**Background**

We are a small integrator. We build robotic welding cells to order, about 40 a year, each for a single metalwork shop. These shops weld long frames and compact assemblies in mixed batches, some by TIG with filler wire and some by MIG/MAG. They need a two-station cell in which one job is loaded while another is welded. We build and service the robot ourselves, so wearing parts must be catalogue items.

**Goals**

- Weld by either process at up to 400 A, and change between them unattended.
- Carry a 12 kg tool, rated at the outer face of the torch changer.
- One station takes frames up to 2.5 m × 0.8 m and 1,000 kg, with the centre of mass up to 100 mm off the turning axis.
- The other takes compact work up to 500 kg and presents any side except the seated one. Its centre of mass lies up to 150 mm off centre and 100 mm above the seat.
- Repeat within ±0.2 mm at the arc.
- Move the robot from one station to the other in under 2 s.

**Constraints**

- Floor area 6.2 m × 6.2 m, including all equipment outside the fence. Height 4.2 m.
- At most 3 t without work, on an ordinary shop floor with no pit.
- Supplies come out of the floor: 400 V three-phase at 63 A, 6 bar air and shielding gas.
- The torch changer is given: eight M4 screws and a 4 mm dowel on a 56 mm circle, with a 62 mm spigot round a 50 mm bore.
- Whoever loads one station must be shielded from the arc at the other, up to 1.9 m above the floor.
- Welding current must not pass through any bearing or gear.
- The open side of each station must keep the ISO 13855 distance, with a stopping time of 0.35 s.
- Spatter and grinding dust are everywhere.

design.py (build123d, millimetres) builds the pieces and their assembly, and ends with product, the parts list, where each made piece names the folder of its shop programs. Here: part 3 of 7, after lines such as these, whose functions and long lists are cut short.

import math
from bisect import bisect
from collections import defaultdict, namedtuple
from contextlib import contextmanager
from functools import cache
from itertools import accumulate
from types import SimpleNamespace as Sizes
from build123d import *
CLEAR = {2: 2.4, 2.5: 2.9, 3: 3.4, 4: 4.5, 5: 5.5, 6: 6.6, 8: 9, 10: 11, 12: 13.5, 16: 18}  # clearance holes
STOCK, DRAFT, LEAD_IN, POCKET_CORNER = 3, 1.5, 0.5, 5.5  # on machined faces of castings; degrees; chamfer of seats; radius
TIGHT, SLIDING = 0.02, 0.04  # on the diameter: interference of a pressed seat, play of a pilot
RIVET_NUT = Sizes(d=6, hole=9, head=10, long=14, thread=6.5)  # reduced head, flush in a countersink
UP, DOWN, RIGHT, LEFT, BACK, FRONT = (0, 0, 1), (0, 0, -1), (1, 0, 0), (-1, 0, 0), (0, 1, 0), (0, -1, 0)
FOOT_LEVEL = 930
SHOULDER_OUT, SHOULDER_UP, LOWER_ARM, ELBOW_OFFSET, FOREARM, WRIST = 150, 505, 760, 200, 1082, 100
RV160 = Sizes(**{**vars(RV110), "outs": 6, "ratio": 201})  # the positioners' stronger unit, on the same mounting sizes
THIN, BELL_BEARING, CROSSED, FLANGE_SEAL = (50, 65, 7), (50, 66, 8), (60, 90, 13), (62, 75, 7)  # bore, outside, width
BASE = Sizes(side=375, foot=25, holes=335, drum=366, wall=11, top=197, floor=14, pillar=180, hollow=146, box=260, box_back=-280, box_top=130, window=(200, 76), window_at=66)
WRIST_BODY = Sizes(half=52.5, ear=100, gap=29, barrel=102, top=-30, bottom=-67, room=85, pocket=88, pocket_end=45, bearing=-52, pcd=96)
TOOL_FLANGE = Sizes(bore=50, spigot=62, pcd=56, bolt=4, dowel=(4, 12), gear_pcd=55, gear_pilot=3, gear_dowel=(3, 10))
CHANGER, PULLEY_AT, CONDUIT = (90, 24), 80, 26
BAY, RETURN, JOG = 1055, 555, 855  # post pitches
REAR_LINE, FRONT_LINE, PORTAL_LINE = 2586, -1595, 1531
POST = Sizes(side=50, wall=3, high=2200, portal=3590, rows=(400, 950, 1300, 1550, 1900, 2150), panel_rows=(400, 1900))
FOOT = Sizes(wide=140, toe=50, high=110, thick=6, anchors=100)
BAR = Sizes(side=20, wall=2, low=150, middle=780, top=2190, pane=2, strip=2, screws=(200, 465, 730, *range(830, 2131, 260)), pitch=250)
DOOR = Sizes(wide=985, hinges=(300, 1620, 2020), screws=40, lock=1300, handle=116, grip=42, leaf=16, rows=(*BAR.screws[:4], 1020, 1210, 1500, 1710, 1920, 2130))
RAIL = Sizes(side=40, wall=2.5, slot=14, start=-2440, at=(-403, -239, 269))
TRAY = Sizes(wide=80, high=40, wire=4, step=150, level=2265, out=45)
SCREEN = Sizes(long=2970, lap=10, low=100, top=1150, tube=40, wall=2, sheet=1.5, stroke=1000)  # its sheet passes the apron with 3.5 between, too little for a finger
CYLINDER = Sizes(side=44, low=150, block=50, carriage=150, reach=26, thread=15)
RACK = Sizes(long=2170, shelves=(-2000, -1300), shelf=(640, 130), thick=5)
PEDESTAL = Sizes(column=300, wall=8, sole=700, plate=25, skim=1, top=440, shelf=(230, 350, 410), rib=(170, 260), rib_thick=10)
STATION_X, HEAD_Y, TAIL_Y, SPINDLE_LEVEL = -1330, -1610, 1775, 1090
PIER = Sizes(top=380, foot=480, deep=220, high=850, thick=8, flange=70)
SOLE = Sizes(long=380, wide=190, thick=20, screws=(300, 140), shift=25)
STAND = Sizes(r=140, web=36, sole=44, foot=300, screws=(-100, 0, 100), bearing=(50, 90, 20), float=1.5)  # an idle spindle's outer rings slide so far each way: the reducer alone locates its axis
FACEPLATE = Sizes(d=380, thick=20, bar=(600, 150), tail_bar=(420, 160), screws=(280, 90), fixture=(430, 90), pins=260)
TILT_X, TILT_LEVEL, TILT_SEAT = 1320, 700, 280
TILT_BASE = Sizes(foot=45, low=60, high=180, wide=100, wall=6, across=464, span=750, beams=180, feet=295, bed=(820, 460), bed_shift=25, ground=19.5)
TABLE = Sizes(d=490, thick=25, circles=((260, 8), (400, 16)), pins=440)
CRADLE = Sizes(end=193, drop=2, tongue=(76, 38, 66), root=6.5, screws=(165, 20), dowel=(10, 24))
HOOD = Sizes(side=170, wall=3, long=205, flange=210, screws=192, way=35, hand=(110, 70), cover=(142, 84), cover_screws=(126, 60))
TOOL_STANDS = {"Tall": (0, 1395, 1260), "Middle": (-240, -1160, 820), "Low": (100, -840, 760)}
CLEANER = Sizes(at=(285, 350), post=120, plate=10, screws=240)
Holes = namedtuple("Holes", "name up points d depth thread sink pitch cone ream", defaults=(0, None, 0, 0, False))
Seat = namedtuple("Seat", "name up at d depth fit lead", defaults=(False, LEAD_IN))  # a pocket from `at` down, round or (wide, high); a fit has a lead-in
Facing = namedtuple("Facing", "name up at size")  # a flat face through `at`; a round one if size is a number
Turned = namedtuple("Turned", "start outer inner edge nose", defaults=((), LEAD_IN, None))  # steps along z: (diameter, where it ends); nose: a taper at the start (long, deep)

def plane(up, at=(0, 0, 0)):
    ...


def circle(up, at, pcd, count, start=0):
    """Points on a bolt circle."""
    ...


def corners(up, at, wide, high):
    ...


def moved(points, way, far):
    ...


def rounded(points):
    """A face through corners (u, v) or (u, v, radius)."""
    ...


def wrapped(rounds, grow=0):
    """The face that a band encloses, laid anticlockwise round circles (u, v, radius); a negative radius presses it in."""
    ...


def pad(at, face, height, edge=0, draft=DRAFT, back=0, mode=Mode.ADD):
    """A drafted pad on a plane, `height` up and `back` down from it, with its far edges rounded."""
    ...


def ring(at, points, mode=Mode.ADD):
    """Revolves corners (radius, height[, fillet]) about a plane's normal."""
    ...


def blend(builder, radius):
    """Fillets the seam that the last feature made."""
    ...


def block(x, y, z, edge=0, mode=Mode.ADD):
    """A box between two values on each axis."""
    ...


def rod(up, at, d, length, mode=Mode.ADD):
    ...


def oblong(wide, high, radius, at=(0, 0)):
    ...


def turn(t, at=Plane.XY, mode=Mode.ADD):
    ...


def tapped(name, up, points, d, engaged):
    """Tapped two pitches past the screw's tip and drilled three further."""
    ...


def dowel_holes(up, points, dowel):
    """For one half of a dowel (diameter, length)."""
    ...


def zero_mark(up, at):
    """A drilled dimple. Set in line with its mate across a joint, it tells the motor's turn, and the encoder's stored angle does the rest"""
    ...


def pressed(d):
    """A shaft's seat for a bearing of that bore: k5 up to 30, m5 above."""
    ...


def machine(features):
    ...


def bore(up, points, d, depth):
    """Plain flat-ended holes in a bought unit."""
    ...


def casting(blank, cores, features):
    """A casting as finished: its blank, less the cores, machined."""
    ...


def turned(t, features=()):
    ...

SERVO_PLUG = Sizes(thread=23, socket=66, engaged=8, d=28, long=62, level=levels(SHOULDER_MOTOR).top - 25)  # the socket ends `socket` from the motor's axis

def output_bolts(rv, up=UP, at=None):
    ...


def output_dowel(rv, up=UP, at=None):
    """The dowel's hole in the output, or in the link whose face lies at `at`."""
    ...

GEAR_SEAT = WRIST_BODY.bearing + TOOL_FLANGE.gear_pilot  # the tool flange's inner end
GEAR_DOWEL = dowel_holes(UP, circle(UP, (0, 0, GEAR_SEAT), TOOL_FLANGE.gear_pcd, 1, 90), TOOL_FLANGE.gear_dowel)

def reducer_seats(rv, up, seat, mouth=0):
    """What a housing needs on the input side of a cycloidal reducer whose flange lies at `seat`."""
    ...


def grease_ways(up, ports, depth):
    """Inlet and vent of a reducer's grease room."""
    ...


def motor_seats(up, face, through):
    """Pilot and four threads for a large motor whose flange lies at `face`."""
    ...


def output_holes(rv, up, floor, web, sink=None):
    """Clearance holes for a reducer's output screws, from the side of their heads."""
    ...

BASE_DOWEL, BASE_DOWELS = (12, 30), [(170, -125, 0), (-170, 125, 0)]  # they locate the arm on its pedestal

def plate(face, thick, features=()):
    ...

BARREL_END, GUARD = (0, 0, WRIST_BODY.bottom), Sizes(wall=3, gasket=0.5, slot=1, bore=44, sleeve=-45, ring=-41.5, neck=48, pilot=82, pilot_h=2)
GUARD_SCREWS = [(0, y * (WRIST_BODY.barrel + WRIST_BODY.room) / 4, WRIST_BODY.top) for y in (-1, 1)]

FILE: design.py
def make_guard_gasket():
    """Liquid gasket, as it sets under the guard and in the slots to both ears"""
    w, g = WRIST_BODY, GUARD
    with BuildPart() as gasket:
        turn(Turned(w.top, [(w.barrel - 2, w.top + g.gasket)], [(g.pilot + 1, w.top + g.gasket)], 0))
        turn(Turned(w.gap - g.slot, [(w.ear - 2, w.gap)], [(w.pocket + 2, w.gap)], 0), Plane.YZ)
        block((-w.gap, g.slot - w.gap), (-39, 39), (w.top, w.top + g.gasket + g.wall))
        block((-w.gap, w.gap), (-60, 60), (w.top, 60), mode=Mode.INTERSECT)
        bore(UP, moved(GUARD_SCREWS, UP, g.gasket), CLEAR[3], g.gasket)
    return gasket.part


CROSSED_END = WRIST_BODY.bearing - CROSSED[2]
SEAL_AT, CLAMP_GAP = CROSSED_END - 14, 0.5  # the retainer stands off the barrel, so that its screws clamp the bearing's split ring
FLANGE_SHAPE = Turned(-WRIST, [(TOOL_FLANGE.spigot, CROSSED_END - 4), (CROSSED[0] + 7, CROSSED_END), (pressed(CROSSED[0]), GEAR_SEAT)], [(TOOL_FLANGE.bore, GEAR_SEAT)], 0.3)
TOOL_DOWEL = dowel_holes(DOWN, circle(DOWN, (0, 0, -WRIST), TOOL_FLANGE.pcd, 1, 22.5), TOOL_FLANGE.dowel)
FLANGE_HOLES = [tapped("tool threads", DOWN, circle(DOWN, (0, 0, -WRIST), TOOL_FLANGE.pcd, 8), TOOL_FLANGE.bolt, 6), TOOL_DOWEL,
                tapped("gear threads", UP, circle(UP, (0, 0, GEAR_SEAT), TOOL_FLANGE.gear_pcd, 6), 2.5, 8), GEAR_DOWEL]
FLANGE_MARK, RETAINER_MARK = zero_mark(RIGHT, (TOOL_FLANGE.spigot / 2, 0, SEAL_AT - 4)), zero_mark(RIGHT, (WRIST_BODY.barrel / 2, 0, SEAL_AT + 4))
RETAINER = Turned(SEAL_AT, [(WRIST_BODY.barrel, WRIST_BODY.bottom - CLAMP_GAP), (CROSSED[1] - SLIDING, CROSSED_END)], [(FLANGE_SEAL[1], SEAL_AT + FLANGE_SEAL[2]), (69, SEAL_AT + 9), (81, CROSSED_END)], 0.4)
RETAINER_HOLES = [Holes("screw holes", DOWN, circle(DOWN, (0, 0, SEAL_AT), WRIST_BODY.pcd, 6, 30), CLEAR[3], WRIST_BODY.bottom - SEAL_AT)]


def make_tool_flange():
    return turned(FLANGE_SHAPE, [*FLANGE_HOLES, FLANGE_MARK])


def make_retainer():
    return turned(RETAINER, [*RETAINER_HOLES, RETAINER_MARK])


CHANGER_WEB, CHANGER_NOSE, CHANGER_SWIVEL = 10, (76, 8), (18, 30)
CHANGER_PINS, CHANGER_PIN = circle(UP, (0, 0, 0), 83, 2), 5  # two tapered pins set the torch's angle


def make_changer_master():
    """The arm's half of the torch changer, hanging from z = 0, with its ball-lock collar. Air and signal enter by a swivel on its axis, which is drawn with it"""
    d, high = CHANGER
    with BuildPart() as master:
        turn(Turned(-high, [(CHANGER_NOSE[0], CHANGER_NOSE[1] - high), (d, 3)], [(TOOL_FLANGE.pcd + 10, -CHANGER_WEB), (TOOL_FLANGE.bore, 0), (TOOL_FLANGE.spigot + SLIDING, 3)], 0.8))
        block((-TOOL_FLANGE.bore / 2 - 0.5, TOOL_FLANGE.bore / 2 + 0.5), (-4, 4), (-CHANGER_WEB, -1))
        turn(Turned(-CHANGER_WEB, [CHANGER_SWIVEL]))
        for p in moved(CHANGER_PINS, UP, CHANGER_NOSE[1] - high):
            ring(plane(DOWN, p), [(0, -1), (CHANGER_PIN / 2, -1), (CHANGER_PIN / 2, 4), (CHANGER_PIN / 4, 7), (0, 7)])
        bore(UP, circle(UP, (0, 0, 0), TOOL_FLANGE.pcd, 8), CLEAR[TOOL_FLANGE.bolt], CHANGER_WEB)
        bore(UP, moved(TOOL_DOWEL.points, UP, WRIST), TOOL_FLANGE.dowel[0] + TIGHT, TOOL_FLANGE.dowel[1] / 2)
    return master.part


# ================================================================ stock sections and folded sheet
Section = namedtuple("Section", "kind wide high wall length")  # sawn, along z from 0
Folded = namedtuple("Folded", "corners thick wide")  # the underside's corners in x and z


def sawn(s, features=()):
    with BuildPart() as bar:
        with BuildSketch():
            if s.kind == "box":
                RectangleRounded(s.wide, s.high, 1.5 * s.wall)
                RectangleRounded(s.wide - 2 * s.wall, s.high - 2 * s.wall, 0.5 * s.wall, mode=Mode.SUBTRACT)
            else:
                Rectangle(s.wide, s.high)
        extrude(amount=s.length)
        machine(features)
    return bar.part


def bend_radius(thick):
    return thick if thick < 6 else 1.25 * thick


def fold(f):
    """Adds a strip that is folded about lines along y."""
    points = [Vector(p) for p in f.corners]
    ways = [(b - a).normalized() for a, b in zip(points, points[1:])]
    under, over, r = [], [], bend_radius(f.thick)
    for p, u, v in zip(points, ways[:1] + ways, ways + ways[-1:]):
        bend, q = u.cross(v).Z, p + (u + v).rotate(Axis.Z, 90) * (f.thick / (1 + u.dot(v)))
        under.append((p.X, p.Y, *[r + f.thick * (bend > 0)] * (abs(bend) > 1e-6)))
        over.append((q.X, q.Y, *[r + f.thick * (bend < 0)] * (abs(bend) > 1e-6)))
    extrude(Plane.XZ * rounded(under + over[::-1]), amount=f.wide / 2, both=True)


def holed(outline, *holes):
    """A flat outline with round holes (diameter, places) or other openings."""
    with BuildSketch() as flat:
        add(outline)
        for h in holes:
            if isinstance(h, tuple):
                with Locations([(Vector(p).X, Vector(p).Y) for p in h[1]]):
                    Circle(h[0] / 2, mode=Mode.SUBTRACT)
            else:
                add(h, mode=Mode.SUBTRACT)
    return flat.sketch.face()


def grid(wide, high, at=(0, 0, 0)):
    return corners(UP, at, wide, high)


def wall_holes(s, faces, heights, d=RIVET_NUT.hole, cone=RIVET_NUT.head):
    """Holes in a tube's walls, for rivet nuts unless another size is named."""
    return [Holes("holes", up, [(up[0] * s.wide / 2, up[1] * s.high / 2, z) for z in heights], d, s.wall + 1, cone=cone) for up in faces]


# ================================================================ fence
def post_tube(length):
    return Section("box", POST.side, POST.side, POST.wall, length)


POST_HOLES = wall_holes(post_tube(0), (RIGHT, LEFT, BACK, FRONT), POST.rows)  # one pattern for all posts; nuts are set where something hangs
HINGE_POST_HOLES = [*POST_HOLES, *wall_holes(post_tube(0), (BACK,), [z + k * DOOR.screws / 2 for z in DOOR.hinges for k in (-1, 1)])]
POST_TIE, TIE_ROWS = Section("rect", 40, -FRONT_LINE - PORTAL_LINE - POST.side, 0, 80), (200, 2020)  # between the front portal and the fence
BEAM_LENGTH = BAY + POST.side
RAIL_HOLES = wall_holes(post_tube(0), (FRONT,), [BEAM_LENGTH / 2 + x for x in RAIL.at])
DOOR_STOP = Sizes(at=410, long=100, high=30, screws=(-40, 40))
LINTEL_HOLES = wall_holes(post_tube(0), (FRONT,), [BEAM_LENGTH / 2 + DOOR_STOP.at + x for x in DOOR_STOP.screws])
FOOT_FOLD = Folded([(-FOOT.toe, 0), (0, 0), (0, FOOT.high)], FOOT.thick, FOOT.wide)


def make_post(length, holes=POST_HOLES):
    return sawn(post_tube(length), holes)


def make_post_tie():
    return sawn(POST_TIE)


def make_beam(length, features=()):
    return sawn(post_tube(length), features)


def make_post_foot():
    with BuildPart() as foot:
        fold(FOOT_FOLD)
        with BuildSketch(Plane.YZ):
            Polygon((-FOOT.wide / 2, 0), (FOOT.wide / 2, 0), (FOOT.wide / 2, 32), (19, FOOT.high), (-19, FOOT.high), (-FOOT.wide / 2, 32), align=None)
        extrude(amount=-FOOT.toe, mode=Mode.INTERSECT)
        bore(UP, [(15 - FOOT.toe, y * FOOT.anchors / 2, FOOT.thick) for y in (-1, 1)], CLEAR[10], FOOT.thick)
    return foot.part


def make_tube_plug():
    """Its gripping ribs are drawn as one tight face"""
    inside = POST.side - 2 * POST.wall + 4 * TIGHT
    with BuildPart() as plug:
        pad(Plane.XY, oblong(POST.side, POST.side, 4.5), 4, 2, 0)
        pad(Plane.XY, oblong(inside, inside, 2), 0, draft=0, back=12)
    return plug.part


def bar_tube(length):
    return Section("box", BAR.side, BAR.side, BAR.wall, length)


STILE = bar_tube(BAR.top - BAR.low)
SHEET_SCREW = 4.2  # forms its own thread in the stile's wall
SHEET_CORE, PANE_HOLE, GLAZING = 3.3, 5.5, BAR.pane + BAR.strip  # steel strips clamp all four edges of each pane to the frame
PANE_HOLES = wall_holes(STILE, (FRONT, BACK), [z - BAR.low for z in BAR.screws], SHEET_CORE, 0)
# A fixing screw's head goes through the inner wall and clamps the outer one to the post.
STILE_HOLES = [*PANE_HOLES, *(f for up, d in ((LEFT, CLEAR[6] + 0.9), (RIGHT, 11.5)) for f in wall_holes(STILE, (up,), [z - BAR.low for z in POST.panel_rows], d, 0))]
DOOR_STILE = STILE._replace(kind="rect", wall=0)  # solid, for the hinges' threads
HINGE_ROWS, HANDLE_ROWS, TONGUE_ROWS = ([z + k * apart / 2 for z in rows for k in (-1, 1)] for rows, apart in ((DOOR.hinges, DOOR.screws), ([DOOR.lock], DOOR.handle), ([DOOR.lock], DOOR.screws)))
DOOR_STILE_HOLES = [tapped("pane threads", FRONT, [(0, -BAR.side / 2, z - BAR.low) for z in (*DOOR.rows, *TONGUE_ROWS)], 4, 6),
                    tapped("hinge threads", BACK, [(0, BAR.side / 2, z - BAR.low) for z in (*HINGE_ROWS, *HANDLE_ROWS)], 5, 8)]
PANELS = {"Wide": BAY - POST.side, "Medium": JOG - POST.side, "Narrow": RETURN - POST.side, "Door": DOOR.wide}
PANES = {"upper": (BAR.middle + 2.5, BAR.top - 1), "lower": (BAR.low + 1, BAR.middle - 2.5)}  # the middle strip's screws pass between them
RAIL_LEVELS = (BAR.low + BAR.side / 2, BAR.middle, BAR.top - BAR.side / 2)
STRIP_ROWS = {"Stile": BAR.screws, "Door stile": (*DOOR.rows, *TONGUE_ROWS)}


def make_stile():
    return sawn(STILE, STILE_HOLES)


def make_door_stile():
    return sawn(DOOR_STILE, DOOR_STILE_HOLES)


def rail_screws(wide):
    """Their places from a panel's middle."""
    count = round(wide / BAR.pitch) - 1
    return [BAR.pitch * (k - (count - 1) / 2) for k in range(count)]


def panel_rail(wide):
    """Its section and its holes."""
    tube = bar_tube(wide - 2 * BAR.side)
    return tube, wall_holes(tube, (LEFT,), [tube.length / 2 + x for x in rail_screws(wide)], SHEET_CORE, 0)


def make_panel_rail(wide):
    return sawn(*panel_rail(wide))


def clamp_strip(length, screws):
    """Its section and its holes."""
    return Section("rect", BAR.side, BAR.strip, 0, length), [Holes("screw holes", FRONT, [(0, -BAR.strip / 2, z) for z in screws], 5, BAR.strip + 1)]


def stile_strip(stile):
    return clamp_strip(STILE.length, [z - BAR.low for z in STRIP_ROWS[stile]])


def rail_strip(wide):
    length = wide - 2 * BAR.side - 2
    return clamp_strip(length, [length / 2 + x for x in rail_screws(wide)])


def make_stile_strip(stile):
    return sawn(*stile_strip(stile))


def make_rail_strip(wide):
    return sawn(*rail_strip(wide))


def frame_screws(wide):
    """The screws in a panel's stiles, and those in its rails."""
    rows = DOOR.rows if wide == DOOR.wide else BAR.screws
    return [(x * (wide - BAR.side) / 2, z) for x in (-1, 1) for z in rows], [(x, z) for x in rail_screws(wide) for z in RAIL_LEVELS]


def pane_screws(wide, which):
    return [(x, z) for screws in frame_screws(wide) for x, z in screws if PANES[which][0] < z < PANES[which][1]]


def make_pane(wide, which):
    """Its y is the height above the floor."""
    low, top = PANES[which]
    latch = [((wide - BAR.side) / 2, z) for z in TONGUE_ROWS if wide == DOOR.wide and z < top]
    return plate(holed(oblong(wide - 2, top - low, 3, (0, (top + low) / 2)), (PANE_HOLE, pane_screws(wide, which) + latch)), BAR.pane)


HINGE_GAP, HINGE_SINK = (PANELS["Wide"] - DOOR.wide) / 2, 7
HINGE_SCREWS = {"post": -POST.side / 2 - HINGE_GAP / 2, "door": HINGE_GAP / 2 + BAR.side / 2}


def make_hinge_leaf(which):
    """A bolt-on gate hinge about z; its leaves lie behind y = 0."""
    x, thick = HINGE_SCREWS[which], DOOR.leaf
    with BuildPart() as leaf:
        block(sorted((x + math.copysign(12, x), 0)), (-thick, 0), (-35, 35))
        rod(UP, (0, 0, -35), 17, 70, Mode.SUBTRACT)
        for z0, z1 in ((-35, -15), (15, 35)) if which == "post" else ((-14.9, 14.9),):
            rod(UP, (0, 0, z0), 16, z1 - z0)
            block(sorted((math.copysign(9, x), 0)), (-8, 0), (z0, z1))
        rod(UP, (0, 0, -15), 8 if which == "post" else 8.1, 30, Mode.ADD if which == "post" else Mode.SUBTRACT)
        holes = [(x, 0, k * DOOR.screws / 2) for k in (-1, 1)]
        bore(BACK, holes, 11, HINGE_SINK)
        bore(BACK, holes, CLEAR[6 if which == "post" else 5], thick)
    return leaf.part


def make_door_lock():
    """A guard lock with its door switch; it hangs on the post's outer face, y = 0, and reaches behind the door."""
    with BuildPart() as lock:
        block((-25, 25), (0, 4), (POST.rows[2] - 70, POST.rows[3] + 15))
        block((-33, -25.5), (-90, 4), (POST.rows[2] - 70, POST.rows[2] + 180))
        block((-26, -24), (0, 4), (POST.rows[2] - 70, POST.rows[2] + 180))
        block((-135, -30), (-90, -BAR.side - GLAZING), (POST.rows[2] - 70, POST.rows[2] + 180), 5)
        bore(BACK, [(0, 4, z) for z in POST.rows[2:4]], CLEAR[6], 4)
        for z in (-30, 140):  # the sunk caps of its spare cable entries
            turn(Turned(-3, [(28, 0)], [(22, 0)], 0), plane(RIGHT, (-25.5, -70, POST.rows[2] + z)), Mode.SUBTRACT)
        x, y = -(POST.side + BAR.side) / 2 - HINGE_GAP, -BAR.side - GLAZING
        for wide, deep, high in ((10, 7, 31), (5, 36, 15)):
            block((x - wide, x + wide), (y - deep, y), (DOOR.lock - high, DOOR.lock + high), mode=Mode.SUBTRACT)
    return lock.part


def make_lock_tongue():
    """On the door's inner face, y = 0; the lock's bolt slides sideways through its eye"""
    with BuildPart() as tongue:
        block((-8, 8), (-3, 0), (-28, 28))
        block((-1.5, 1.5), (-32, 0), (-12, 12))
        block((-2, 2), (-27, -15), (-6, 6), mode=Mode.SUBTRACT)
        bore(BACK, [(0, 0, z - DOOR.lock) for z in TONGUE_ROWS], CLEAR[4], 3)
    return tongue.part


def make_door_stop():
    """Hangs under the lintel's middle line and takes the door's slam off the lock."""
    s = DOOR_STOP
    with BuildPart() as stop:
        block((-s.long / 2, s.long / 2), (-24, 10), (-3, 0))
        block((s.screws[0] + 8, s.screws[1] - 8), (-24, POST.side / 2 - BAR.side - GLAZING), (-s.high, -1))
        bore(UP, [(x, 0, 0) for x in s.screws], CLEAR[6], 3)
    return stop.part


def make_door_handle():
    with BuildPart() as handle:
        legs = [(0, DOOR.grip, z - DOOR.lock) for z in HANDLE_ROWS]
        for p in legs:
            rod(FRONT, p, 17, DOOR.grip)
        block((-9, 9), (DOOR.grip - 12, DOOR.grip), (-70, 70), 4)
        bore(BACK, legs, 10, DOOR.grip - 8)
        bore(BACK, legs, CLEAR[5], DOOR.grip)
    return handle.part


HOSE = Sizes(d=24, drop=66, hangers=(-1450, -750, -50), drum=120, drum_at=(-50, 0, -115))  # a torch's hose package, and what it hangs on


def make_hose_rail():
    """A lipped C-track along y, hanging from z = 0."""
    r = RAIL
    with BuildPart() as rail:
        with BuildSketch(plane(BACK, (0, r.start, -r.side / 2))):
            RectangleRounded(r.side, r.side, 1.5 * r.wall)
            RectangleRounded(r.side - 2 * r.wall, r.side - 2 * r.wall, 0.5 * r.wall, mode=Mode.SUBTRACT)
            with Locations((0, r.side / 2)):
                Rectangle(r.slot, r.side, mode=Mode.SUBTRACT)
        extrude(amount=PORTAL_LINE + POST.side / 2 - r.start)
        bore(UP, [(0, y * PORTAL_LINE, 0) for y in (-1, 1)], CLEAR[6], r.wall)
    return rail.part


def track_clamp():
    """Adds the slot nut and plate that grip a C-track's lips."""
    r = RAIL
    block((-15, 15), (-15, 15), (r.wall - r.side, r.wall - r.side + 6))
    block((0.5 - r.slot / 2, r.slot / 2 - 0.5), (-15, 15), (-r.side - 1, r.wall - r.side + 1))
    block((-r.side / 2, r.side / 2), (-15, 15), (-r.side - 5, -r.side))


def make_hose_hanger():
    with BuildPart() as hanger:
        track_clamp()
        block((-6, 6), (-15, 15), (-HOSE.drop, -RAIL.side - 1))
        rod(BACK, (0, -15, -HOSE.drop), HOSE.d + 10, 30)
        bore(BACK, [(0, 15, -HOSE.drop)], HOSE.d + 0.4, 30)
    return hanger.part


def make_hose_balancer():
    x, _, z = HOSE.drum_at
    with BuildPart() as balancer:
        track_clamp()
        block((x - 4, -RAIL.side / 2 + 1), (-15, 15), (-RAIL.side - 5, -RAIL.side))
        block((x - 4, x + 4), (-15, 15), (z, -RAIL.side - 1))
        ring(plane(RIGHT, HOSE.drum_at), [(0, -25), (HOSE.drum / 2, -25, 12), (HOSE.drum / 2, 25, 12), (0, 25)])
    return balancer.part


LINES = [BAY * (k - 2.5) for k in range(6)]  # the posts' places along x
LEFT_LINE = FRONT_LINE - JOG
TRAYS = {"rear": ([(LINES[0] - 30, REAR_LINE + TRAY.out), (LINES[5] + 30, REAR_LINE + TRAY.out)], [(x, REAR_LINE, 1) for x in LINES]),
         "front": ([(LINES[0] - 30, LEFT_LINE - TRAY.out), (LINES[2], LEFT_LINE - TRAY.out), (LINES[2], FRONT_LINE - TRAY.out), (LINES[5] + 30, FRONT_LINE - TRAY.out)],
                   [(x, LEFT_LINE, -1) for x in LINES[:3]] + [(x, FRONT_LINE, -1) for x in LINES[3:]])}


def make_tray(which):
    """A run of wire tray with its post holders, in the cell's coordinates; square wire"""
    (path, holders), w, half, z = TRAYS[which], TRAY.wire, TRAY.wide / 2, TRAY.level
    wires = []
    for a, b in zip(path, path[1:]):
        long, at = math.dist(a, b), Plane(origin=(*a, z), x_dir=(b[0] - a[0], b[1] - a[1], 0), z_dir=UP)
        wire = lambda x, y, h: at * Solid.make_box(x[1] - x[0], y[1] - y[0], h[1] - h[0], Plane((x[0], y[0], h[0])))
        wires += [wire((-w / 2, long + w / 2), (-w / 2, w / 2), (0, w))]
        wires += [wire((half, long - half), (y - w / 2, y + w / 2), (TRAY.high - w, TRAY.high)) for y in (-half, half)]
        count = round((long - 2 * half) / TRAY.step)
        for x in (half + 5 + (long - 2 * half - 10) * k / count for k in range(count + 1)):
            wires += [wire((x - w / 2, x + w / 2), (-half, half), (0, w)), *(wire((x - w / 2, x + w / 2), (y - w / 2, y + w / 2), (0, TRAY.high)) for y in (-half, half))]
    with BuildPart() as tray:
        add(wires)
        for x, y, side in holders:
            face = y + side * POST.side / 2
            block((x - 12, x + 12), sorted((face, face + 3 * side)), (POST.rows[-1] - 15, z))
            block((x - 12, x + 12), sorted((face, face + 45 * side)), (z - 3, z))
            bore((0, side, 0), [(x, face + 3 * side, POST.rows[-1])], CLEAR[6], 3)
    return tray.part


RACK_START = LINES[0] - 30
SHELF_SCREWS = [x + u * (RACK.shelf[0] - 60) / 2 for x in RACK.shelves for u in (-1, 1)]

RACK_HOLES = [*(Holes(name, up, [(up[0] * POST.side / 2, 0, x - RACK_START) for x in LINES[:3]], d, POST.wall + 1) for name, up, d in (("fixing holes", RIGHT, CLEAR[6]), ("ways for the key", LEFT, 12))),
              *wall_holes(post_tube(0), (BACK,), [x - RACK_START for x in SHELF_SCREWS])]


def make_rack_shelf():
    """Holds spare clamps and torch necks on the front rack; y = 0 lies over the rack's middle."""
    long, wide = RACK.shelf
    windows = [oblong(190, wide - 65, 8, (x * 135, 22 - wide / 2)) for x in (-1, 1)]
    return plate(holed(oblong(long, wide, 10, (0, POST.side / 2 - wide / 2 - 1)), (CLEAR[6], [(u * (long - 60) / 2, 0) for u in (-1, 1)]), *windows), RACK.thick)


GATE = Sizes(wide=20, deep=40, low=300, top=1020, screws=BAR.screws[2:4])


def make_light_gate():
    """Sender or receiver of a safety light grid; its back is y = 0."""
    with BuildPart() as gate:
        block((0.5 - GATE.wide / 2, GATE.wide / 2 - 0.5), (0, GATE.deep), (GATE.low, GATE.top), 3)
        bore(BACK, [(0, GATE.deep, z) for z in GATE.screws], CLEAR[4] + 0.3, GATE.deep)
    return gate.part


def strap(rows):
    """Adds the strip by which a unit hangs on a post's face, y = 0."""
    block((-20, 20), (-3, 0), (rows[0] - 15, rows[1] + 15))
    bore(FRONT, [(0, -3, z) for z in rows], CLEAR[6], 3)


STATION = Sizes(rows=POST.rows[1:3], x=(32, 102), low=1030, top=1285, deep=56)


def make_button_box(side):
    s = STATION
    with BuildPart() as box:
        strap(s.rows)
        block(sorted((15 * side, 40 * side)), (-3, 0), (s.low + 20, s.top - 90))
        block(sorted(side * x for x in s.x), (-s.deep, 0), (s.low, s.top - 70), 5)
        for k in range(3):
            rod(FRONT, (side * sum(s.x) / 2, 1 - s.deep, s.low + 40 + 55 * k), 28, 11)
    return box.part


def make_stop_housing():
    with BuildPart() as housing:
        block([x - sum(STATION.x) / 2 for x in STATION.x], (-STATION.deep, 0), (STATION.top - 70, STATION.top), 5)
    return housing.part


def make_stop_button():
    with BuildPart() as button:
        ring(Plane.XY, [(0, 0), (12, 0), (12, 14), (20, 16), (20, 28, 6), (0, 30)])
    return button.part


SOCKETS = Sizes(rows=POST.rows[2:4], x=(22, 222), low=1390, top=1710, deep=130, red=((122, 1580), (72, 1470), (172, 1470)), blue=((52, 1580), (192, 1580)))


def make_socket_box():
    s = SOCKETS
    with BuildPart() as box:
        strap(s.rows)
        block((15, 30), (-3, 0), (s.low + 20, s.rows[1] - 20))
        block(s.x, (-s.deep, 0), (s.low, s.top), 6)
        block((s.x[0] + 20, s.x[1] - 20), (-s.deep - 8, -s.deep + 4), (s.top - 75, s.top - 20), 3)
    return box.part


def make_power_socket(d):
    with BuildPart() as socket:
        turn(Turned(0, [(d, 0.5 * d), (1.1 * d, 0.7 * d)], (), 2))
    return socket.part


# ================================================================ screens: x = 0 is the portal posts' line, +x the bay
SCREEN_RAIL = Section("box", SCREEN.tube, SCREEN.tube, SCREEN.wall, SCREEN.long)
SCREEN_STILE = SCREEN_RAIL._replace(length=SCREEN.top - SCREEN.low - 2 * SCREEN.tube)
# A fixed apron on the bay's side shuts the lane under the raised screen
APRON_RAIL, APRON_ROWS = SCREEN_RAIL._replace(length=2 * PORTAL_LINE + POST.side), POST.rows[:2]
APRON_HOLES = [f for up, d in ((LEFT, CLEAR[6] + 0.9), (RIGHT, 12)) for f in wall_holes(APRON_RAIL, (up,), [APRON_RAIL.length / 2 + y * PORTAL_LINE for y in (-1, 1)], d, 0)]
CYLINDER_X = -(POST.side + CYLINDER.side) / 2
CARRIAGE_LOW = POST.rows[1] + CYLINDER.block / 2
CARRIAGE_FACE = CYLINDER.side / 2 + CYLINDER.reach
CARRIAGE_SCREWS = [(0, -CARRIAGE_FACE, CARRIAGE_LOW + CYLINDER.carriage / 2 + z) for z in (-45, 35)]
CYLINDER_ROWS = (POST.rows[0], POST.rows[1], POST.rows[-1])
CYLINDER_TOP = CARRIAGE_LOW + CYLINDER.carriage + SCREEN.stroke + CYLINDER.block
LUG = Sizes(thick=8, low=CARRIAGE_LOW + 10, top=SCREEN.top - SCREEN.tube - 5, hole=16, pad=2)  # it floats on rubber bushes
# Two crossed wire ropes keep a screen level, as on a drawing board: each runs from the top of one post over the screen's two pulleys to the foot of the other
ROPE = Sizes(d=3, y=1450, sheave=25, planes=(9, 17), screws=(45, 75), lugs=(129, 2230), lug=(115, 34, 8))
PULLEY_SCREWS = [y * (ROPE.y - ROPE.sheave - far) for y in (-1, 1) for far in ROPE.screws]
# A shoe in each end of the lower rail runs on a bar on the portal post, over the whole stroke
GUIDE_BAR = Section("rect", 10, 15, 0, SCREEN.low + SCREEN.tube + SCREEN.stroke - FOOT.high)
SHOE = Sizes(long=18, floor=4, high=26, plug=30, play=1, lead=2)
TOP_RAIL_HOLES = wall_holes(SCREEN_RAIL, (LEFT,), [SCREEN.long / 2 + y for y in PULLEY_SCREWS])


def make_screen_rail(features=()):
    return sawn(SCREEN_RAIL, features)


def make_guide_bar():
    return sawn(GUIDE_BAR)


def make_guide_shoe():
    """It stands on the rail's end, z = 0, and y is up; its jaws clear the post's foot."""
    s, half, inside, slot = SHOE, SCREEN.tube / 2 - 1, SCREEN.tube - 2 * SCREEN.wall - 0.3, (GUIDE_BAR.wide + SHOE.play) / 2
    low = half - s.high
    jaw = [(slot + s.lead, low), (slot, low + 2 * s.lead), (slot, half - 2 * s.lead), (slot + s.lead, half)]
    with BuildPart() as shoe:
        pad(Plane.XY, oblong(inside, inside, 3), 0, 1, 0, s.plug)
        block((-half, half), (-half, half), (0, s.floor))
        block((-half, half), (low, half), (0, s.long))
        pad(Plane.XY.offset(s.floor), rounded(jaw + [(-x, y) for x, y in jaw[::-1]]), s.long, draft=0, mode=Mode.SUBTRACT)
        pad(Plane.XY.offset(-s.plug), oblong(inside - 8, inside - 8, 3), s.plug - s.floor, draft=0, mode=Mode.SUBTRACT)
    return shoe.part


def make_rope_pulley():
    """Its two ball-bearing sheaves are drawn with their plate"""
    with BuildPart() as pulley:
        block((-ROPE.screws[1] - 12, 20), (-17, 17), (0, 3))
        turn(Turned(0, [(16, ROPE.planes[0] - 4), (2 * ROPE.sheave + 6, ROPE.planes[1] + 4), (16, ROPE.planes[1] + 7)]))
        for z in ROPE.planes:
            ring(Plane.XY, [(ROPE.sheave - ROPE.d, z), (ROPE.sheave + 4, z - 3.6), (ROPE.sheave + 4, z + 3.6)], Mode.SUBTRACT)
        bore(UP, [(-far, 0, 3) for far in ROPE.screws], CLEAR[6], 3)
    return pulley.part


def make_rope_lug():
    """Its eye lies at the origin."""
    long, wide, thick = ROPE.lug
    return plate(holed(oblong(long, wide, 8, (long / 2 - wide / 2, 0)), (10, [(0, 0)])), thick)


def make_lug_bush():
    """One half; a steel sleeve and washer are bonded in it, so that the screw is tight and the lug still yields."""
    return turned(Turned(-LUG.thick / 2, [(LUG.hole + 0.2, 0), (LUG.hole + 8, LUG.pad)], [(8.4, LUG.pad)], 0.4))


def make_apron_rail():
    return sawn(APRON_RAIL, APRON_HOLES)


def make_screen_stile():
    return sawn(SCREEN_STILE)


def make_screen_sheet():
    return plate(oblong(SCREEN.long + 2 * SCREEN.lap, SCREEN.top - SCREEN.low - 10, 5), SCREEN.sheet)


def make_screen_lug():
    """Its x = 0 lies on the carriage's middle."""
    reach = -CYLINDER_X - SCREEN.tube / 2
    return plate(holed(rounded([(reach, LUG.low), (reach, LUG.top + 15), (-20, LUG.top + 15, 6), (-20, LUG.low, 6)]), (LUG.hole, [(0, p[2]) for p in CARRIAGE_SCREWS])), LUG.thick)


def cylinder_rail(play):
    half = CYLINDER.side / 2
    return rounded([(-7 - play, 1 - half), (-7 - play, -half - 4 + play), (-13 - play, -half - 4 + play), (-13 - play, -half - 10 - play),
                    (13 + play, -half - 10 - play), (13 + play, -half - 4 + play), (7 + play, -half - 4 + play), (7 + play, 1 - half)])


def make_cylinder_barrel():
    """A rodless cylinder with its guide; the end blocks stop the carriage."""
    half, top = CYLINDER.side / 2, CYLINDER_TOP - CYLINDER.block
    with BuildPart() as barrel:
        pad(Plane.XY.offset(CYLINDER.low), oblong(CYLINDER.side, CYLINDER.side, 4), CYLINDER_TOP - CYLINDER.low, draft=0)
        extrude(Plane.XY.offset(CARRIAGE_LOW) * cylinder_rail(0), amount=top - CARRIAGE_LOW)
        for z in (CARRIAGE_LOW - CYLINDER.block, top):
            block((-17, 17), (-half - 14, 0), (z, z + CYLINDER.block))
        bore(RIGHT, [(half, 0, z) for z in CYLINDER_ROWS], CLEAR[6], CYLINDER.side)
    return barrel.part


def make_cylinder_carriage():
    half = CYLINDER.side / 2
    with BuildPart() as carriage:
        block((-20, 20), (-CARRIAGE_FACE, -half - 0.1), (CARRIAGE_LOW, CARRIAGE_LOW + CYLINDER.carriage))
        extrude(Plane.XY.offset(CARRIAGE_LOW) * cylinder_rail(0.1), amount=CYLINDER.carriage, mode=Mode.SUBTRACT)
        bore(FRONT, CARRIAGE_SCREWS, 8, CYLINDER.thread)
    return carriage.part


# ================================================================ the arm's pedestal and the tool stands
COLUMN = Section("box", PEDESTAL.column, PEDESTAL.column, PEDESTAL.wall, FOOT_LEVEL - 2 * PEDESTAL.plate + PEDESTAL.skim)
# Twin pipe clamps, DIN 3015-3 group 2, keep the arm's two feed cables on the column, out of the wrist's way
CLEAT = Sizes(long=53, wide=30, high=30, centres=29, axis=13.5, bore=18, x=-70, rows=(300, 640))
CLEAT_SEATS = [(CLEAT.x, -PEDESTAL.column / 2, z) for z in CLEAT.rows]
COLUMN_HOLES = [tapped("clamp threads", FRONT, CLEAT_SEATS, 8, PEDESTAL.wall)]
ARM_SEAT = PEDESTAL.plate - PEDESTAL.skim  # faced and drilled after welding
PEDESTAL_CUTS = [Facing("seat for the arm", UP, (-15, -15, ARM_SEAT), (PEDESTAL.top, PEDESTAL.top + 60)),
                 tapped("arm threads", UP, grid(BASE.holes, BASE.holes, (0, 0, ARM_SEAT)), 16, PEDESTAL.plate), dowel_holes(UP, moved(BASE_DOWELS, UP, ARM_SEAT), BASE_DOWEL)]


def make_pedestal_column():
    return sawn(COLUMN, COLUMN_HOLES)


def make_cleat():
    with BuildPart() as cleat:
        pad(Plane.XY, oblong(CLEAT.long, CLEAT.wide, 3), CLEAT.high, 1, 0)
        bore(FRONT, [(x * CLEAT.centres / 2, -CLEAT.wide / 2, CLEAT.axis) for x in (-1, 1)], CLEAT.bore + 0.4, CLEAT.wide)
        bore(UP, [(0, 0, CLEAT.high)], CLEAR[8], CLEAT.high)
    return cleat.part


def make_pedestal_sole():
    return plate(holed(oblong(PEDESTAL.sole, PEDESTAL.sole, 30), (22, grid(PEDESTAL.sole - 100, PEDESTAL.sole - 100)), (60, [(0, 0)])), PEDESTAL.plate)


def pedestal_top_face():
    """The cleaner's shelf lies beside the plane in which the lower arm swings down."""
    h, (x0, x1, y1) = PEDESTAL.top / 2, PEDESTAL.shelf
    return rounded([(-h, -h - 30, 20), (h, -h - 30, 20), (x1, h, 20), (x1, y1, 20), (x0, y1, 20), (x0, h, 10), (-h, h, 20)])


def make_pedestal_top():
    return plate(pedestal_top_face(), PEDESTAL.plate, PEDESTAL_CUTS)


def make_pedestal_rib():
    long, high = PEDESTAL.rib
    return plate(rounded([(0, 15), (15, 0), (long, 0), (long, 20), (20, high), (0, high)]), PEDESTAL.rib_thick)


TOOL_POST = Sizes(side=80, wall=4, plate=10, sole=260, top=130, screws=104)
NEST_SCREWS = circle(UP, (0, 0, TOOL_POST.plate), TOOL_POST.screws, 2)
NEST_THREADS = [tapped("nest threads", UP, NEST_SCREWS, 6, TOOL_POST.plate)]


def tool_post(high):
    return Section("box", TOOL_POST.side, TOOL_POST.side, TOOL_POST.wall, high - 2 * TOOL_POST.plate)


def make_tool_post(which):
    return sawn(tool_post(TOOL_STANDS[which][2]))


def make_stand_sole():
    return plate(holed(oblong(TOOL_POST.sole, TOOL_POST.sole, 20), (CLEAR[12], grid(TOOL_POST.sole - 50, TOOL_POST.sole - 50)), (20, [(0, 0)])), TOOL_POST.plate)


def stand_top_face():
    return oblong(TOOL_POST.top, TOOL_POST.side + 20, 10)


def make_stand_top():
    return plate(stand_top_face(), TOOL_POST.plate, NEST_THREADS)


CLEANER_POST = Section("box", TOOL_POST.side, TOOL_POST.side, TOOL_POST.wall, CLEANER.post)
CLEANER_THREADS = [tapped("cleaner threads", UP, [(0, y * CLEANER.screws / 2, CLEANER.plate) for y in (-1, 1)], 8, CLEANER.plate)]


def make_cleaner_post():
    return sawn(CLEANER_POST)


def cleaner_plate_face():
    return oblong(110, CLEANER.screws + 40, 10)


def make_cleaner_plate():
    return plate(cleaner_plate_face(), CLEANER.plate, CLEANER_THREADS)


def unit_foot(points, size):
    """Adds the 8 thick foot of a bought unit, with its screw holes."""
    pad(Plane.XY, oblong(*size, 8), 8, draft=0)
    bore(UP, [(Vector(p).X, Vector(p).Y, 8) for p in points], CLEAR[6 if size[0] > size[1] else 8], 8)


NEST_HALF = (40, 45)
NEST_TOP, PARKED = 110, -10  # a torch parks at this angle, or half a turn from it
NEST_PIN = Sizes(d=8, at=30, long=30)  # the second pin keeps it from swivelling


def make_torch_nest():
    with BuildPart() as nest:
        unit_foot(NEST_SCREWS, (TOOL_POST.top - 6, 90))
        block(*((-half, half) for half in NEST_HALF), (4, NEST_TOP), 4)
        bore(UP, [(0, 0, NEST_TOP)], 40.4, 60)
        bore(UP, circle(UP, (0, 0, NEST_TOP), 2 * NEST_PIN.at, 2, PARKED), NEST_PIN.d + 0.4, NEST_PIN.long + 2)
    return nest.part


TORCH_MOUNT = [(0, -50), (19, -50), (20, -48), (20, 0), (36, 0), (36, 40), (30, 50), (30, 110), (45, 150), (CHANGER[0] / 2 + 10, 156), (CHANGER[0] / 2 + 10, 168), (0, 168)]


def make_torch_mount():
    """The torch's half of the changer on its collision mount; its two pins stand in the nest."""
    with BuildPart() as mount:
        ring(Plane.XY, TORCH_MOUNT)
        turn(Turned(-1, [(NEST_PIN.d, NEST_PIN.long)], (), 1.5), plane(DOWN, (NEST_PIN.at, 0, 0)))
        bore(UP, [(0, 0, 168)], CHANGER_NOSE[0] + 0.1, CHANGER_NOSE[1] + 1)
        bore(UP, moved(CHANGER_PINS, UP, 168), CHANGER_PIN + TIGHT, 8)
    return mount.part


NECK = [(0, 36, 22), (0, 90, 22), (0, 240, 90), (0, 330, 60)]


def make_torch_neck():
    with BuildPart() as neck:
        with BuildLine() as path:
            FilletPolyline(*NECK, radius=70)
        with BuildSketch(Plane(origin=NECK[0], z_dir=BACK)):
            Circle(13)
        sweep(path=path.wire())
        block((-PULL_DRIVE.half, PULL_DRIVE.half), PULL_DRIVE.y, (4, PULL_DRIVE.z[0]), 4)
        ring(Plane.XY, TORCH_MOUNT, Mode.SUBTRACT)
    return neck.part


def neck_end():
    return Plane(origin=NECK[-1], x_dir=RIGHT, z_dir=Vector(NECK[-1]) - Vector(NECK[-2]))


def make_gas_nozzle():
    with BuildPart() as nozzle:
        ring(neck_end(), [(0, 0), (15, 0), (15, 40), (9, 70), (7, 70), (7, 50), (1.2, 50), (1.2, 76), (0, 80)])
    return nozzle.part


PULL_DRIVE = Sizes(half=24, y=(24, 105), z=(62, 108), wire=90, nose=12)
WIRE_GUIDE = Sizes(aim=86, angle=38, near=8, far=58)  # its line meets the electrode's just past the tip


def make_pull_drive():
    """Two driven rolls between mount and neck pull the wire out of the hose; the set's feeder only keeps it slack there."""
    p = PULL_DRIVE
    with BuildPart() as unit:
        block((-p.half, p.half), p.y, p.z, 4)
        ring(Plane.XY, TORCH_MOUNT, Mode.SUBTRACT)
        turn(Turned(0, [(34, 55)], (), 2), plane(LEFT, (2 - p.half, p.y[1] - 30, sum(p.z) / 2)))
        rod(BACK, (0, p.y[1], p.wire), 12, p.nose)
    return unit.part


def wire_line():
    """Its z runs back from the weld pool along the filler wire."""
    return Location(neck_end()) * Pos(0, 0, WIRE_GUIDE.aim) * Rot(180 - WIRE_GUIDE.angle, 0, 0)


def make_wire_guide():
    """Clamped on the TIG torch's nozzle, it leads the cold wire into the pool."""
    g = WIRE_GUIDE
    with BuildPart() as guide:
        turn(Turned(24, [(38, 36)], [(30, 36)]), neck_end())
        pad(neck_end() * Location(Plane.YZ), rounded([(-17, 25), (-17, 35), (-28, 49), (-33, 43)]), 3, draft=0, back=3)
        ring(wire_line(), [(0.6, g.near), (1.2, g.near), (2, g.near + 20), (4.5, g.near + 26), (4.5, g.far), (0.6, g.far)])
    return guide.part


def make_seam_sensor():
    """The laser sensor on its bracket, looking ahead of the arc."""
    with BuildPart() as sensor:
        block((24, 32), (50, 250), (20, 50))
        with Locations(Pos(68, 270, 10) * Rot(-28, 0, 0)):
            Box(76, 48, 150)
    return sensor.part


def make_wire_cutter():
    """Trims the wire and gauges the torch's tip."""
    with BuildPart() as cutter:
        unit_foot(NEST_SCREWS, (TOOL_POST.top - 6, 90))
        block(*((-half, half) for half in NEST_HALF), (4, 90), 4)
        block((-38, 38), (-70, 110), (80, 170), 8)
        rod(FRONT, (0, -60, 120), 50, 120)
        bore(UP, [(0, 60, 170)], 30, 40)
    return cutter.part


def make_cleaner_body():
    """Pneumatic reamer with its nozzle clamp."""
    with BuildPart() as cleaner:
        unit_foot(CLEANER_THREADS[0].points, (110, CLEANER.screws + 40))
        block((-50, 50), (-20, 95), (4, 150), 8)
        block((-45, 130), (45, 95), (110, 135), 5)
        rod(UP, (0, 20, 140), 70, 45)
        bore(UP, [(0, 20, 185)], 26, 40)
    return cleaner.part


def make_spray_bottle():
    with BuildPart() as bottle:
        ring(plane(UP, (-10, -62, 8)), [(0, 0), (30, 0, 5), (30, 90, 14), (16, 110), (16, 150), (24, 152), (24, 200, 6), (0, 200)])
    return bottle.part


# ================================================================ positioners: a stand's axis is z, its reducer seat z = 0, its sole toward -y
STAND_BACK = -RV160.motor
STATION_STAND, TILT_STAND = SPINDLE_LEVEL - PIER.high - SOLE.thick, TILT_LEVEL - TILT_BASE.low - TILT_BASE.high - TILT_BASE.ground
HOOD_BOLTS = circle(DOWN, (0, 0, STAND_BACK), HOOD.screws, 4)
STAND_PORTS = grease_ways(DOWN, circle(DOWN, (0, 0, STAND_BACK), 144, 2), 30)
STAND_MARK, CRADLE_MARK = (zero_mark(up, (0, up[1] * (STAND.r - 0.6), -6)) for up in (BACK, FRONT))
BRUSH = Sizes(foot=12, track=(154, 186), wide=32, screws=[Vector(0, 9 - STAND.r).rotate(Axis.Z, a) for a in (-11, 11)])
BRUSH_THREADS = tapped("brush threads", UP, BRUSH.screws, 6, 13)
STAND_DOWELS = (-50, 50)


def drive_cuts():
    """Seats for a reducer, its motor and the motor's hood."""
    return [*reducer_seats(RV160, UP, (0, 0, 0)), *motor_seats(DOWN, (0, 0, STAND_BACK), 30), tapped("hood threads", DOWN, HOOD_BOLTS, 6, 11), STAND_PORTS]


def stand_screws(high):
    return [(x, -high, STAND_BACK / 2) for x in STAND.screws]


def stand_cuts(high, driven):
    faces = [f for name, up, z in (("back", DOWN, STAND_BACK), ("front", UP, 0)) for f in (
        Facing(f"{name} of the hub", up, (0, 0, z), 2 * STAND.r + 10), Facing(f"{name} of the sole", up, (0, STAND.sole / 2 - 3 - high, z), (STAND.foot + 20, STAND.sole + 12)))]
    idle = [Seat("way for the spindle", UP, (0, 0, 0), STAND.bearing[1] - 8, 2 - STAND_BACK),
            *(Seat("bearing seat", up, (0, 0, z), STAND.bearing[1] + TIGHT, STAND.bearing[2] + STAND.float, True) for up, z in ((UP, 0), (DOWN, STAND_BACK)))]
    own = [dowel_holes(FRONT, [(x, -high, STAND_BACK / 2) for x in STAND_DOWELS], CRADLE.dowel)] if high == TILT_STAND else [BRUSH_THREADS] * driven
    return [*faces, *(drive_cuts() if driven else idle),
            Facing("sole", FRONT, (0, -high, STAND_BACK / 2), (STAND.foot + 20, 80)), tapped("sole threads", FRONT, stand_screws(high), 16, 25), *own]


def slab(web, *bosses):
    """A web, with the bosses whose faces are machined."""
    middle, half = Plane.XY.offset(STAND_BACK / 2), STOCK - STAND_BACK / 2
    with BuildPart() as part:
        pad(middle, web, STAND.web / 2, 4, back=STAND.web / 2)
        for outline in bosses:
            pad(middle, outline, half, back=half)
            blend(part, 6)
    return part.part


@cache
def stand_blank(high, driven):
    r, toe = STAND.r if driven else STAND.r - 30, (STAND.foot / 2 - 9, 20 - high)
    return slab(wrapped([(0, 0, r - 3), (-toe[0], toe[1], 6), (*toe, 6)]), Face(Wire.make_circle(r)), oblong(STAND.foot, STAND.sole + 4, 6, (0, STAND.sole / 2 - 2 - high)))


def drive_core():
    with BuildPart() as core:
        ring(Plane.XY, [(0, STAND_BACK - 30), (43, STAND_BACK - 30), (45, -RV160.rear_h), (RV160.rear / 2, -RV160.rear_h), (RV160.rear / 2 - 2, 30), (0, 30)])
    return core.part


@cache
def stand_cores(high, driven):
    with BuildPart() as spindle:
        ring(Plane.XY, [(0, STAND_BACK - 30), (36, STAND_BACK - 30), (38, STAND_BACK / 2), (36, 30), (0, 30)])
    with BuildPart() as window:
        pad(Plane.XY.offset(STAND_BACK / 2), oblong(190, max(high - 245, 30), 14, (0, -(high + 95) / 2)), 45, back=45)
    return [drive_core() if driven else spindle.part, *[window.part] * (high > 300)]


def make_stand(high, driven):
    return casting(stand_blank(high, driven), stand_cores(high, driven), [*stand_cuts(high, driven), *[STAND_MARK] * driven])


CRADLE_SCREWS = grid(2 * CRADLE.screws[0], 2 * CRADLE.screws[1])
CRADLE_CUTS = [Facing("back", DOWN, (0, 0, STAND_BACK), (2 * CRADLE.end + 20, 2 * STAND.r + 20)), Facing("front", UP, (0, 0, 0), (2 * CRADLE.end + 20, 2 * STAND.r + 20)), *drive_cuts(),
               Holes("tongue holes", UP, CRADLE_SCREWS, CLEAR[16], 0.5 - STAND_BACK), BRUSH_THREADS._replace(points=[-p for p in BRUSH.screws]),
               dowel_holes(DOWN, circle(DOWN, (0, 0, STAND_BACK), 2 * CRADLE.screws[0], 2), CRADLE.dowel)]


@cache
def cradle_blank():
    x, r = CRADLE.end - 23, STAND.r - 3
    return slab(wrapped([(x, 50, 20), (0, 0, r), (-x, 50, 20), (-x, -50, 20), (0, 0, r), (x, -50, 20)]), Face(Wire.make_circle(STAND.r)), oblong(2 * CRADLE.end, 80, 10))


def make_cradle():
    return casting(cradle_blank(), [drive_core()], [*CRADLE_CUTS, CRADLE_MARK])


# The cradle lies on two tongues, `drop` under the tilt axis. The driven one is cast with its hub; the idle one carries no torque, and is faced and drilled after welding.
TONGUE_FACE, TONGUE_STOCK = CRADLE.end + 8, 2
TONGUE = Section("rect", CRADLE.tongue[0], CRADLE.tongue[1] + TONGUE_STOCK, 0, CRADLE.tongue[2])
TONGUE_TOP = TONGUE.high / 2 - TONGUE_STOCK
TILT_HUB = Sizes(d=190, rim=3, thick=TILT_SEAT - RV160.face - TONGUE_FACE, tongue=(80, 44))
HUB_SINK = 13
SPINDLE_HEAD = TILT_SEAT - TONGUE_FACE
SPINDLE_SPACER = Turned(STAND_BACK + STAND.bearing[2], [(60, -STAND.bearing[2])], [(STAND.bearing[0] + 0.2, -STAND.bearing[2])])  # the cap clamps it between the inner rings
SPINDLE = Turned(STAND_BACK + CLAMP_GAP, [(pressed(STAND.bearing[0]), 0), (62, SPINDLE_HEAD - 20), (110, SPINDLE_HEAD)])
SPINDLE_HOLES = [tapped("end thread", DOWN, [(0, 0, SPINDLE.start)], 12, 22)]
SPINDLE_CAP = Sizes(d=62, thick=8)


def tongue_cuts(top, root, thick):
    """The cradle's seat on a tongue that starts at z = root, with its two threads and its dowel."""
    z = root + TONGUE_FACE - CRADLE.screws[0]
    return [Facing("seat for the cradle", BACK, (0, top, root + CRADLE.root + 35), (100, 70)),
            tapped("cradle threads", BACK, [(x * CRADLE.screws[1], top, z) for x in (-1, 1)], 16, thick), dowel_holes(BACK, [(0, top, z)], CRADLE.dowel)]


TONGUE_CUTS, HUB_TONGUE_CUTS = tongue_cuts(TONGUE_TOP, 0, CRADLE.tongue[1]), tongue_cuts(-CRADLE.drop, TILT_HUB.thick, TILT_HUB.tongue[1])
TILT_HUB_SCREWS, TILT_HUB_MARK = output_holes(RV160, UP, (0, 0, TILT_HUB.thick), TILT_HUB.thick, (20, HUB_SINK)), zero_mark(BACK, (0, TILT_HUB.d / 2 - 0.4, 9))
TILT_HUB_CUTS = [Facing("back", DOWN, (0, 0, -TILT_HUB.rim), (TILT_HUB.d + 30, TILT_HUB.d + 30)), Seat("output pilot", DOWN, (0, 0, -TILT_HUB.rim), RV160.out, TILT_HUB.rim, True),
                 output_dowel(RV160, DOWN, (0, 0, 0)), TILT_HUB_SCREWS]


def make_tongue():
    return sawn(TONGUE, TONGUE_CUTS)


@cache
def tilt_hub_blank():
    h, (wide, thick) = TILT_HUB, TILT_HUB.tongue
    with BuildPart() as hub:
        pad(Plane.XY.offset(-h.rim - STOCK), Face(Wire.make_circle(h.d / 2)), h.thick + h.rim + STOCK, 3)
        pad(Plane.XY.offset(h.thick - 1), oblong(wide, thick + STOCK, 5, (0, (STOCK - thick) / 2 - CRADLE.drop)), TONGUE.length + 1)
        blend(hub, 6)
    return hub.part


def make_tilt_hub():
    return casting(tilt_hub_blank(), [], [*TILT_HUB_CUTS, *HUB_TONGUE_CUTS, TILT_HUB_MARK])


def make_spindle():
    return turned(SPINDLE, SPINDLE_HOLES)


def make_spindle_spacer():
    return turned(SPINDLE_SPACER)


def make_spindle_cap():
    return plate(holed(disc_face(SPINDLE_CAP.d), (CLEAR[12], [(0, 0)])), SPINDLE_CAP.thick)


BRUSH_END = -BRUSH.track[1] - 4
BRUSH_LUG = (BRUSH.wide + 5, -sum(BRUSH.track) / 2, BRUSH.foot + 14)


def make_brush_foot():
    """Insulates the brushes from the casting"""
    with BuildPart() as foot:
        block((-BRUSH.wide - 5, BRUSH.wide + 5), (BRUSH_END, 22 - STAND.r), (0, BRUSH.foot))
        rod(UP, (0, 0, 0), RV160.od + 2, BRUSH.foot, Mode.SUBTRACT)
        bore(UP, moved(BRUSH.screws, UP, BRUSH.foot), CLEAR[6], BRUSH.foot)
    return foot.part


def make_table_brush():
    """Two copper-graphite brushes, 20 cm2 together, sprung against the back of the table or faceplate; the return lead is bolted to their holder"""
    (near, far), top = BRUSH.track, RV160.face
    with BuildPart() as brush:
        block((-BRUSH.wide - 5, BRUSH.wide + 5), (BRUSH_END, 4 - near), (BRUSH.foot, top - 12))
        for x in (-BRUSH.wide - 1, 1):
            block((x, x + BRUSH.wide), (-far, -near), (BRUSH.foot, top))
    return brush.part


# Table and faceplate are insulated from their reducers by a disc, a bush round each screw and a ceramic dowel, so that the welding current has no way but the brush.
# Six screws at 45 kN hold 3200 N m by friction on the disc
INSULATOR = Sizes(d=172, thick=3, rim=3, hole=15, sleeve=(12.5, 14.5), long=7, collar=(25, 2), sink=(26, 17))
INSULATING_DISC = Turned(-INSULATOR.rim, [(INSULATOR.d - 2 * SLIDING, INSULATOR.thick)], [(RV160.out + SLIDING, 0), (0, INSULATOR.thick)])
INSULATOR_HOLES = [Holes("screw holes", UP, output_bolts(RV160, UP, (0, 0, INSULATOR.thick)), INSULATOR.hole, INSULATOR.thick + 0.5),
                   Holes("dowel way", UP, output_dowel(RV160, UP, (0, 0, INSULATOR.thick)).points, RV160.dowel[0] + 0.5, INSULATOR.thick + 0.5)]
BUSH_SEATS = {"Faceplate": FACEPLATE.thick, "Table": TABLE.thick - INSULATOR.sink[1]}  # above the reducer's face
OUTPUT_SEAT = [Seat("pilot for the disc", DOWN, (0, 0, 0), INSULATOR.d, INSULATOR.thick, True), output_dowel(RV160, DOWN, (0, 0, INSULATOR.thick))]
BAR_SCREWS = grid(*FACEPLATE.screws, (0, 0, FACEPLATE.thick))
FACEPLATE_HOLES = [output_holes(RV160, UP, (0, 0, FACEPLATE.thick), FACEPLATE.thick - INSULATOR.thick)._replace(d=INSULATOR.hole),
                   tapped("bar threads", UP, BAR_SCREWS, 12, FACEPLATE.thick), zero_mark(BACK, (0, FACEPLATE.d / 2, FACEPLATE.thick / 2))]
TABLE_SCREWS = output_holes(RV160, UP, (0, 0, TABLE.thick), TABLE.thick - INSULATOR.thick, INSULATOR.sink)._replace(d=INSULATOR.hole)
TABLE_HOLES = [tapped("fixture threads", UP, [p for d, n in TABLE.circles for p in circle(UP, (0, 0, TABLE.thick), d, n)], 12, TABLE.thick), zero_mark(FRONT, (0, -TABLE.d / 2, TABLE.thick / 2))]


def pin_holes(disc):
    """They locate a fixture, and lie clear of the brushes' track."""
    return Holes("pin holes", UP, circle(UP, (0, 0, disc.thick), disc.pins, 4, 11.25), 8, disc.thick + 0.5)


def disc_face(d):
    return Face(Wire.make_circle(d / 2))


def make_insulating_disc():
    return turned(INSULATING_DISC, INSULATOR_HOLES)


def make_insulating_bush():
    """It hangs by its collar on z = 0, and holds the screw 1.5 off the hole's wall."""
    i = INSULATOR
    return turned(Turned(-i.long, [(i.sleeve[1], 0), i.collar], [(i.sleeve[0], i.collar[1])], 0.3))


def make_faceplate():
    return plate(disc_face(FACEPLATE.d), FACEPLATE.thick, [pin_holes(FACEPLATE), *OUTPUT_SEAT, *FACEPLATE_HOLES])


def make_table():
    return plate(disc_face(TABLE.d), TABLE.thick, [pin_holes(TABLE), *OUTPUT_SEAT, TABLE_SCREWS, *TABLE_HOLES])


# The fixture is screwed on from the front. Its threads swing 20 above the pier's top, so that even a screw that is too long passes.
FIXTURE_THREADS = [tapped("fixture threads", UP, grid(*FACEPLATE.fixture, (0, 0, FACEPLATE.thick)), 16, FACEPLATE.thick)]


def fixture_bar_face():
    long, wide = FACEPLATE.bar
    return holed(oblong(long, wide + 20, 20), (CLEAR[12] + 1.5, BAR_SCREWS), (RV160.out_pcd + 30, [(0, 0)]))


def make_fixture_bar():
    return plate(fixture_bar_face(), FACEPLATE.thick, FIXTURE_THREADS)


def make_tail_bar():
    long, wide = FACEPLATE.tail_bar
    return plate(holed(oblong(long, wide, 20), (18, grid(long - 70, wide - 70))), FACEPLATE.thick)


HOOD_TUBE = Section("box", HOOD.side, HOOD.side, HOOD.wall, HOOD.long)
HAND_HOLE = Seat("hand hole", FRONT, (0, -HOOD.side / 2, SERVO_PLUG.level - HOOD.wall), HOOD.hand, HOOD.wall + 1)
HOOD_HOLES = [HAND_HOLE, tapped("cover threads", FRONT, corners(FRONT, HAND_HOLE.at, *HOOD.cover_screws), 4, HOOD.wall)]


def make_hood_tube():
    return sawn(HOOD_TUBE, HOOD_HOLES)


def make_hood_flange():
    return plate(holed(oblong(HOOD.flange, HOOD.flange, 60), oblong(HOOD.side - 14, HOOD.side - 14, 6), (CLEAR[6], HOOD_BOLTS)), HOOD.wall)


def make_plug_cover():
    """Shuts the hand hole once the plug is locked; the plug passes its grommet."""
    return plate(holed(oblong(*HOOD.cover, 8), (HOOD.way, [(0, 0)]), (CLEAR[4], grid(*HOOD.cover_screws))), HOOD.wall)


def make_hood_lid():
    return plate(oblong(HOOD.side - 3, HOOD.side - 3, 4), HOOD.wall)
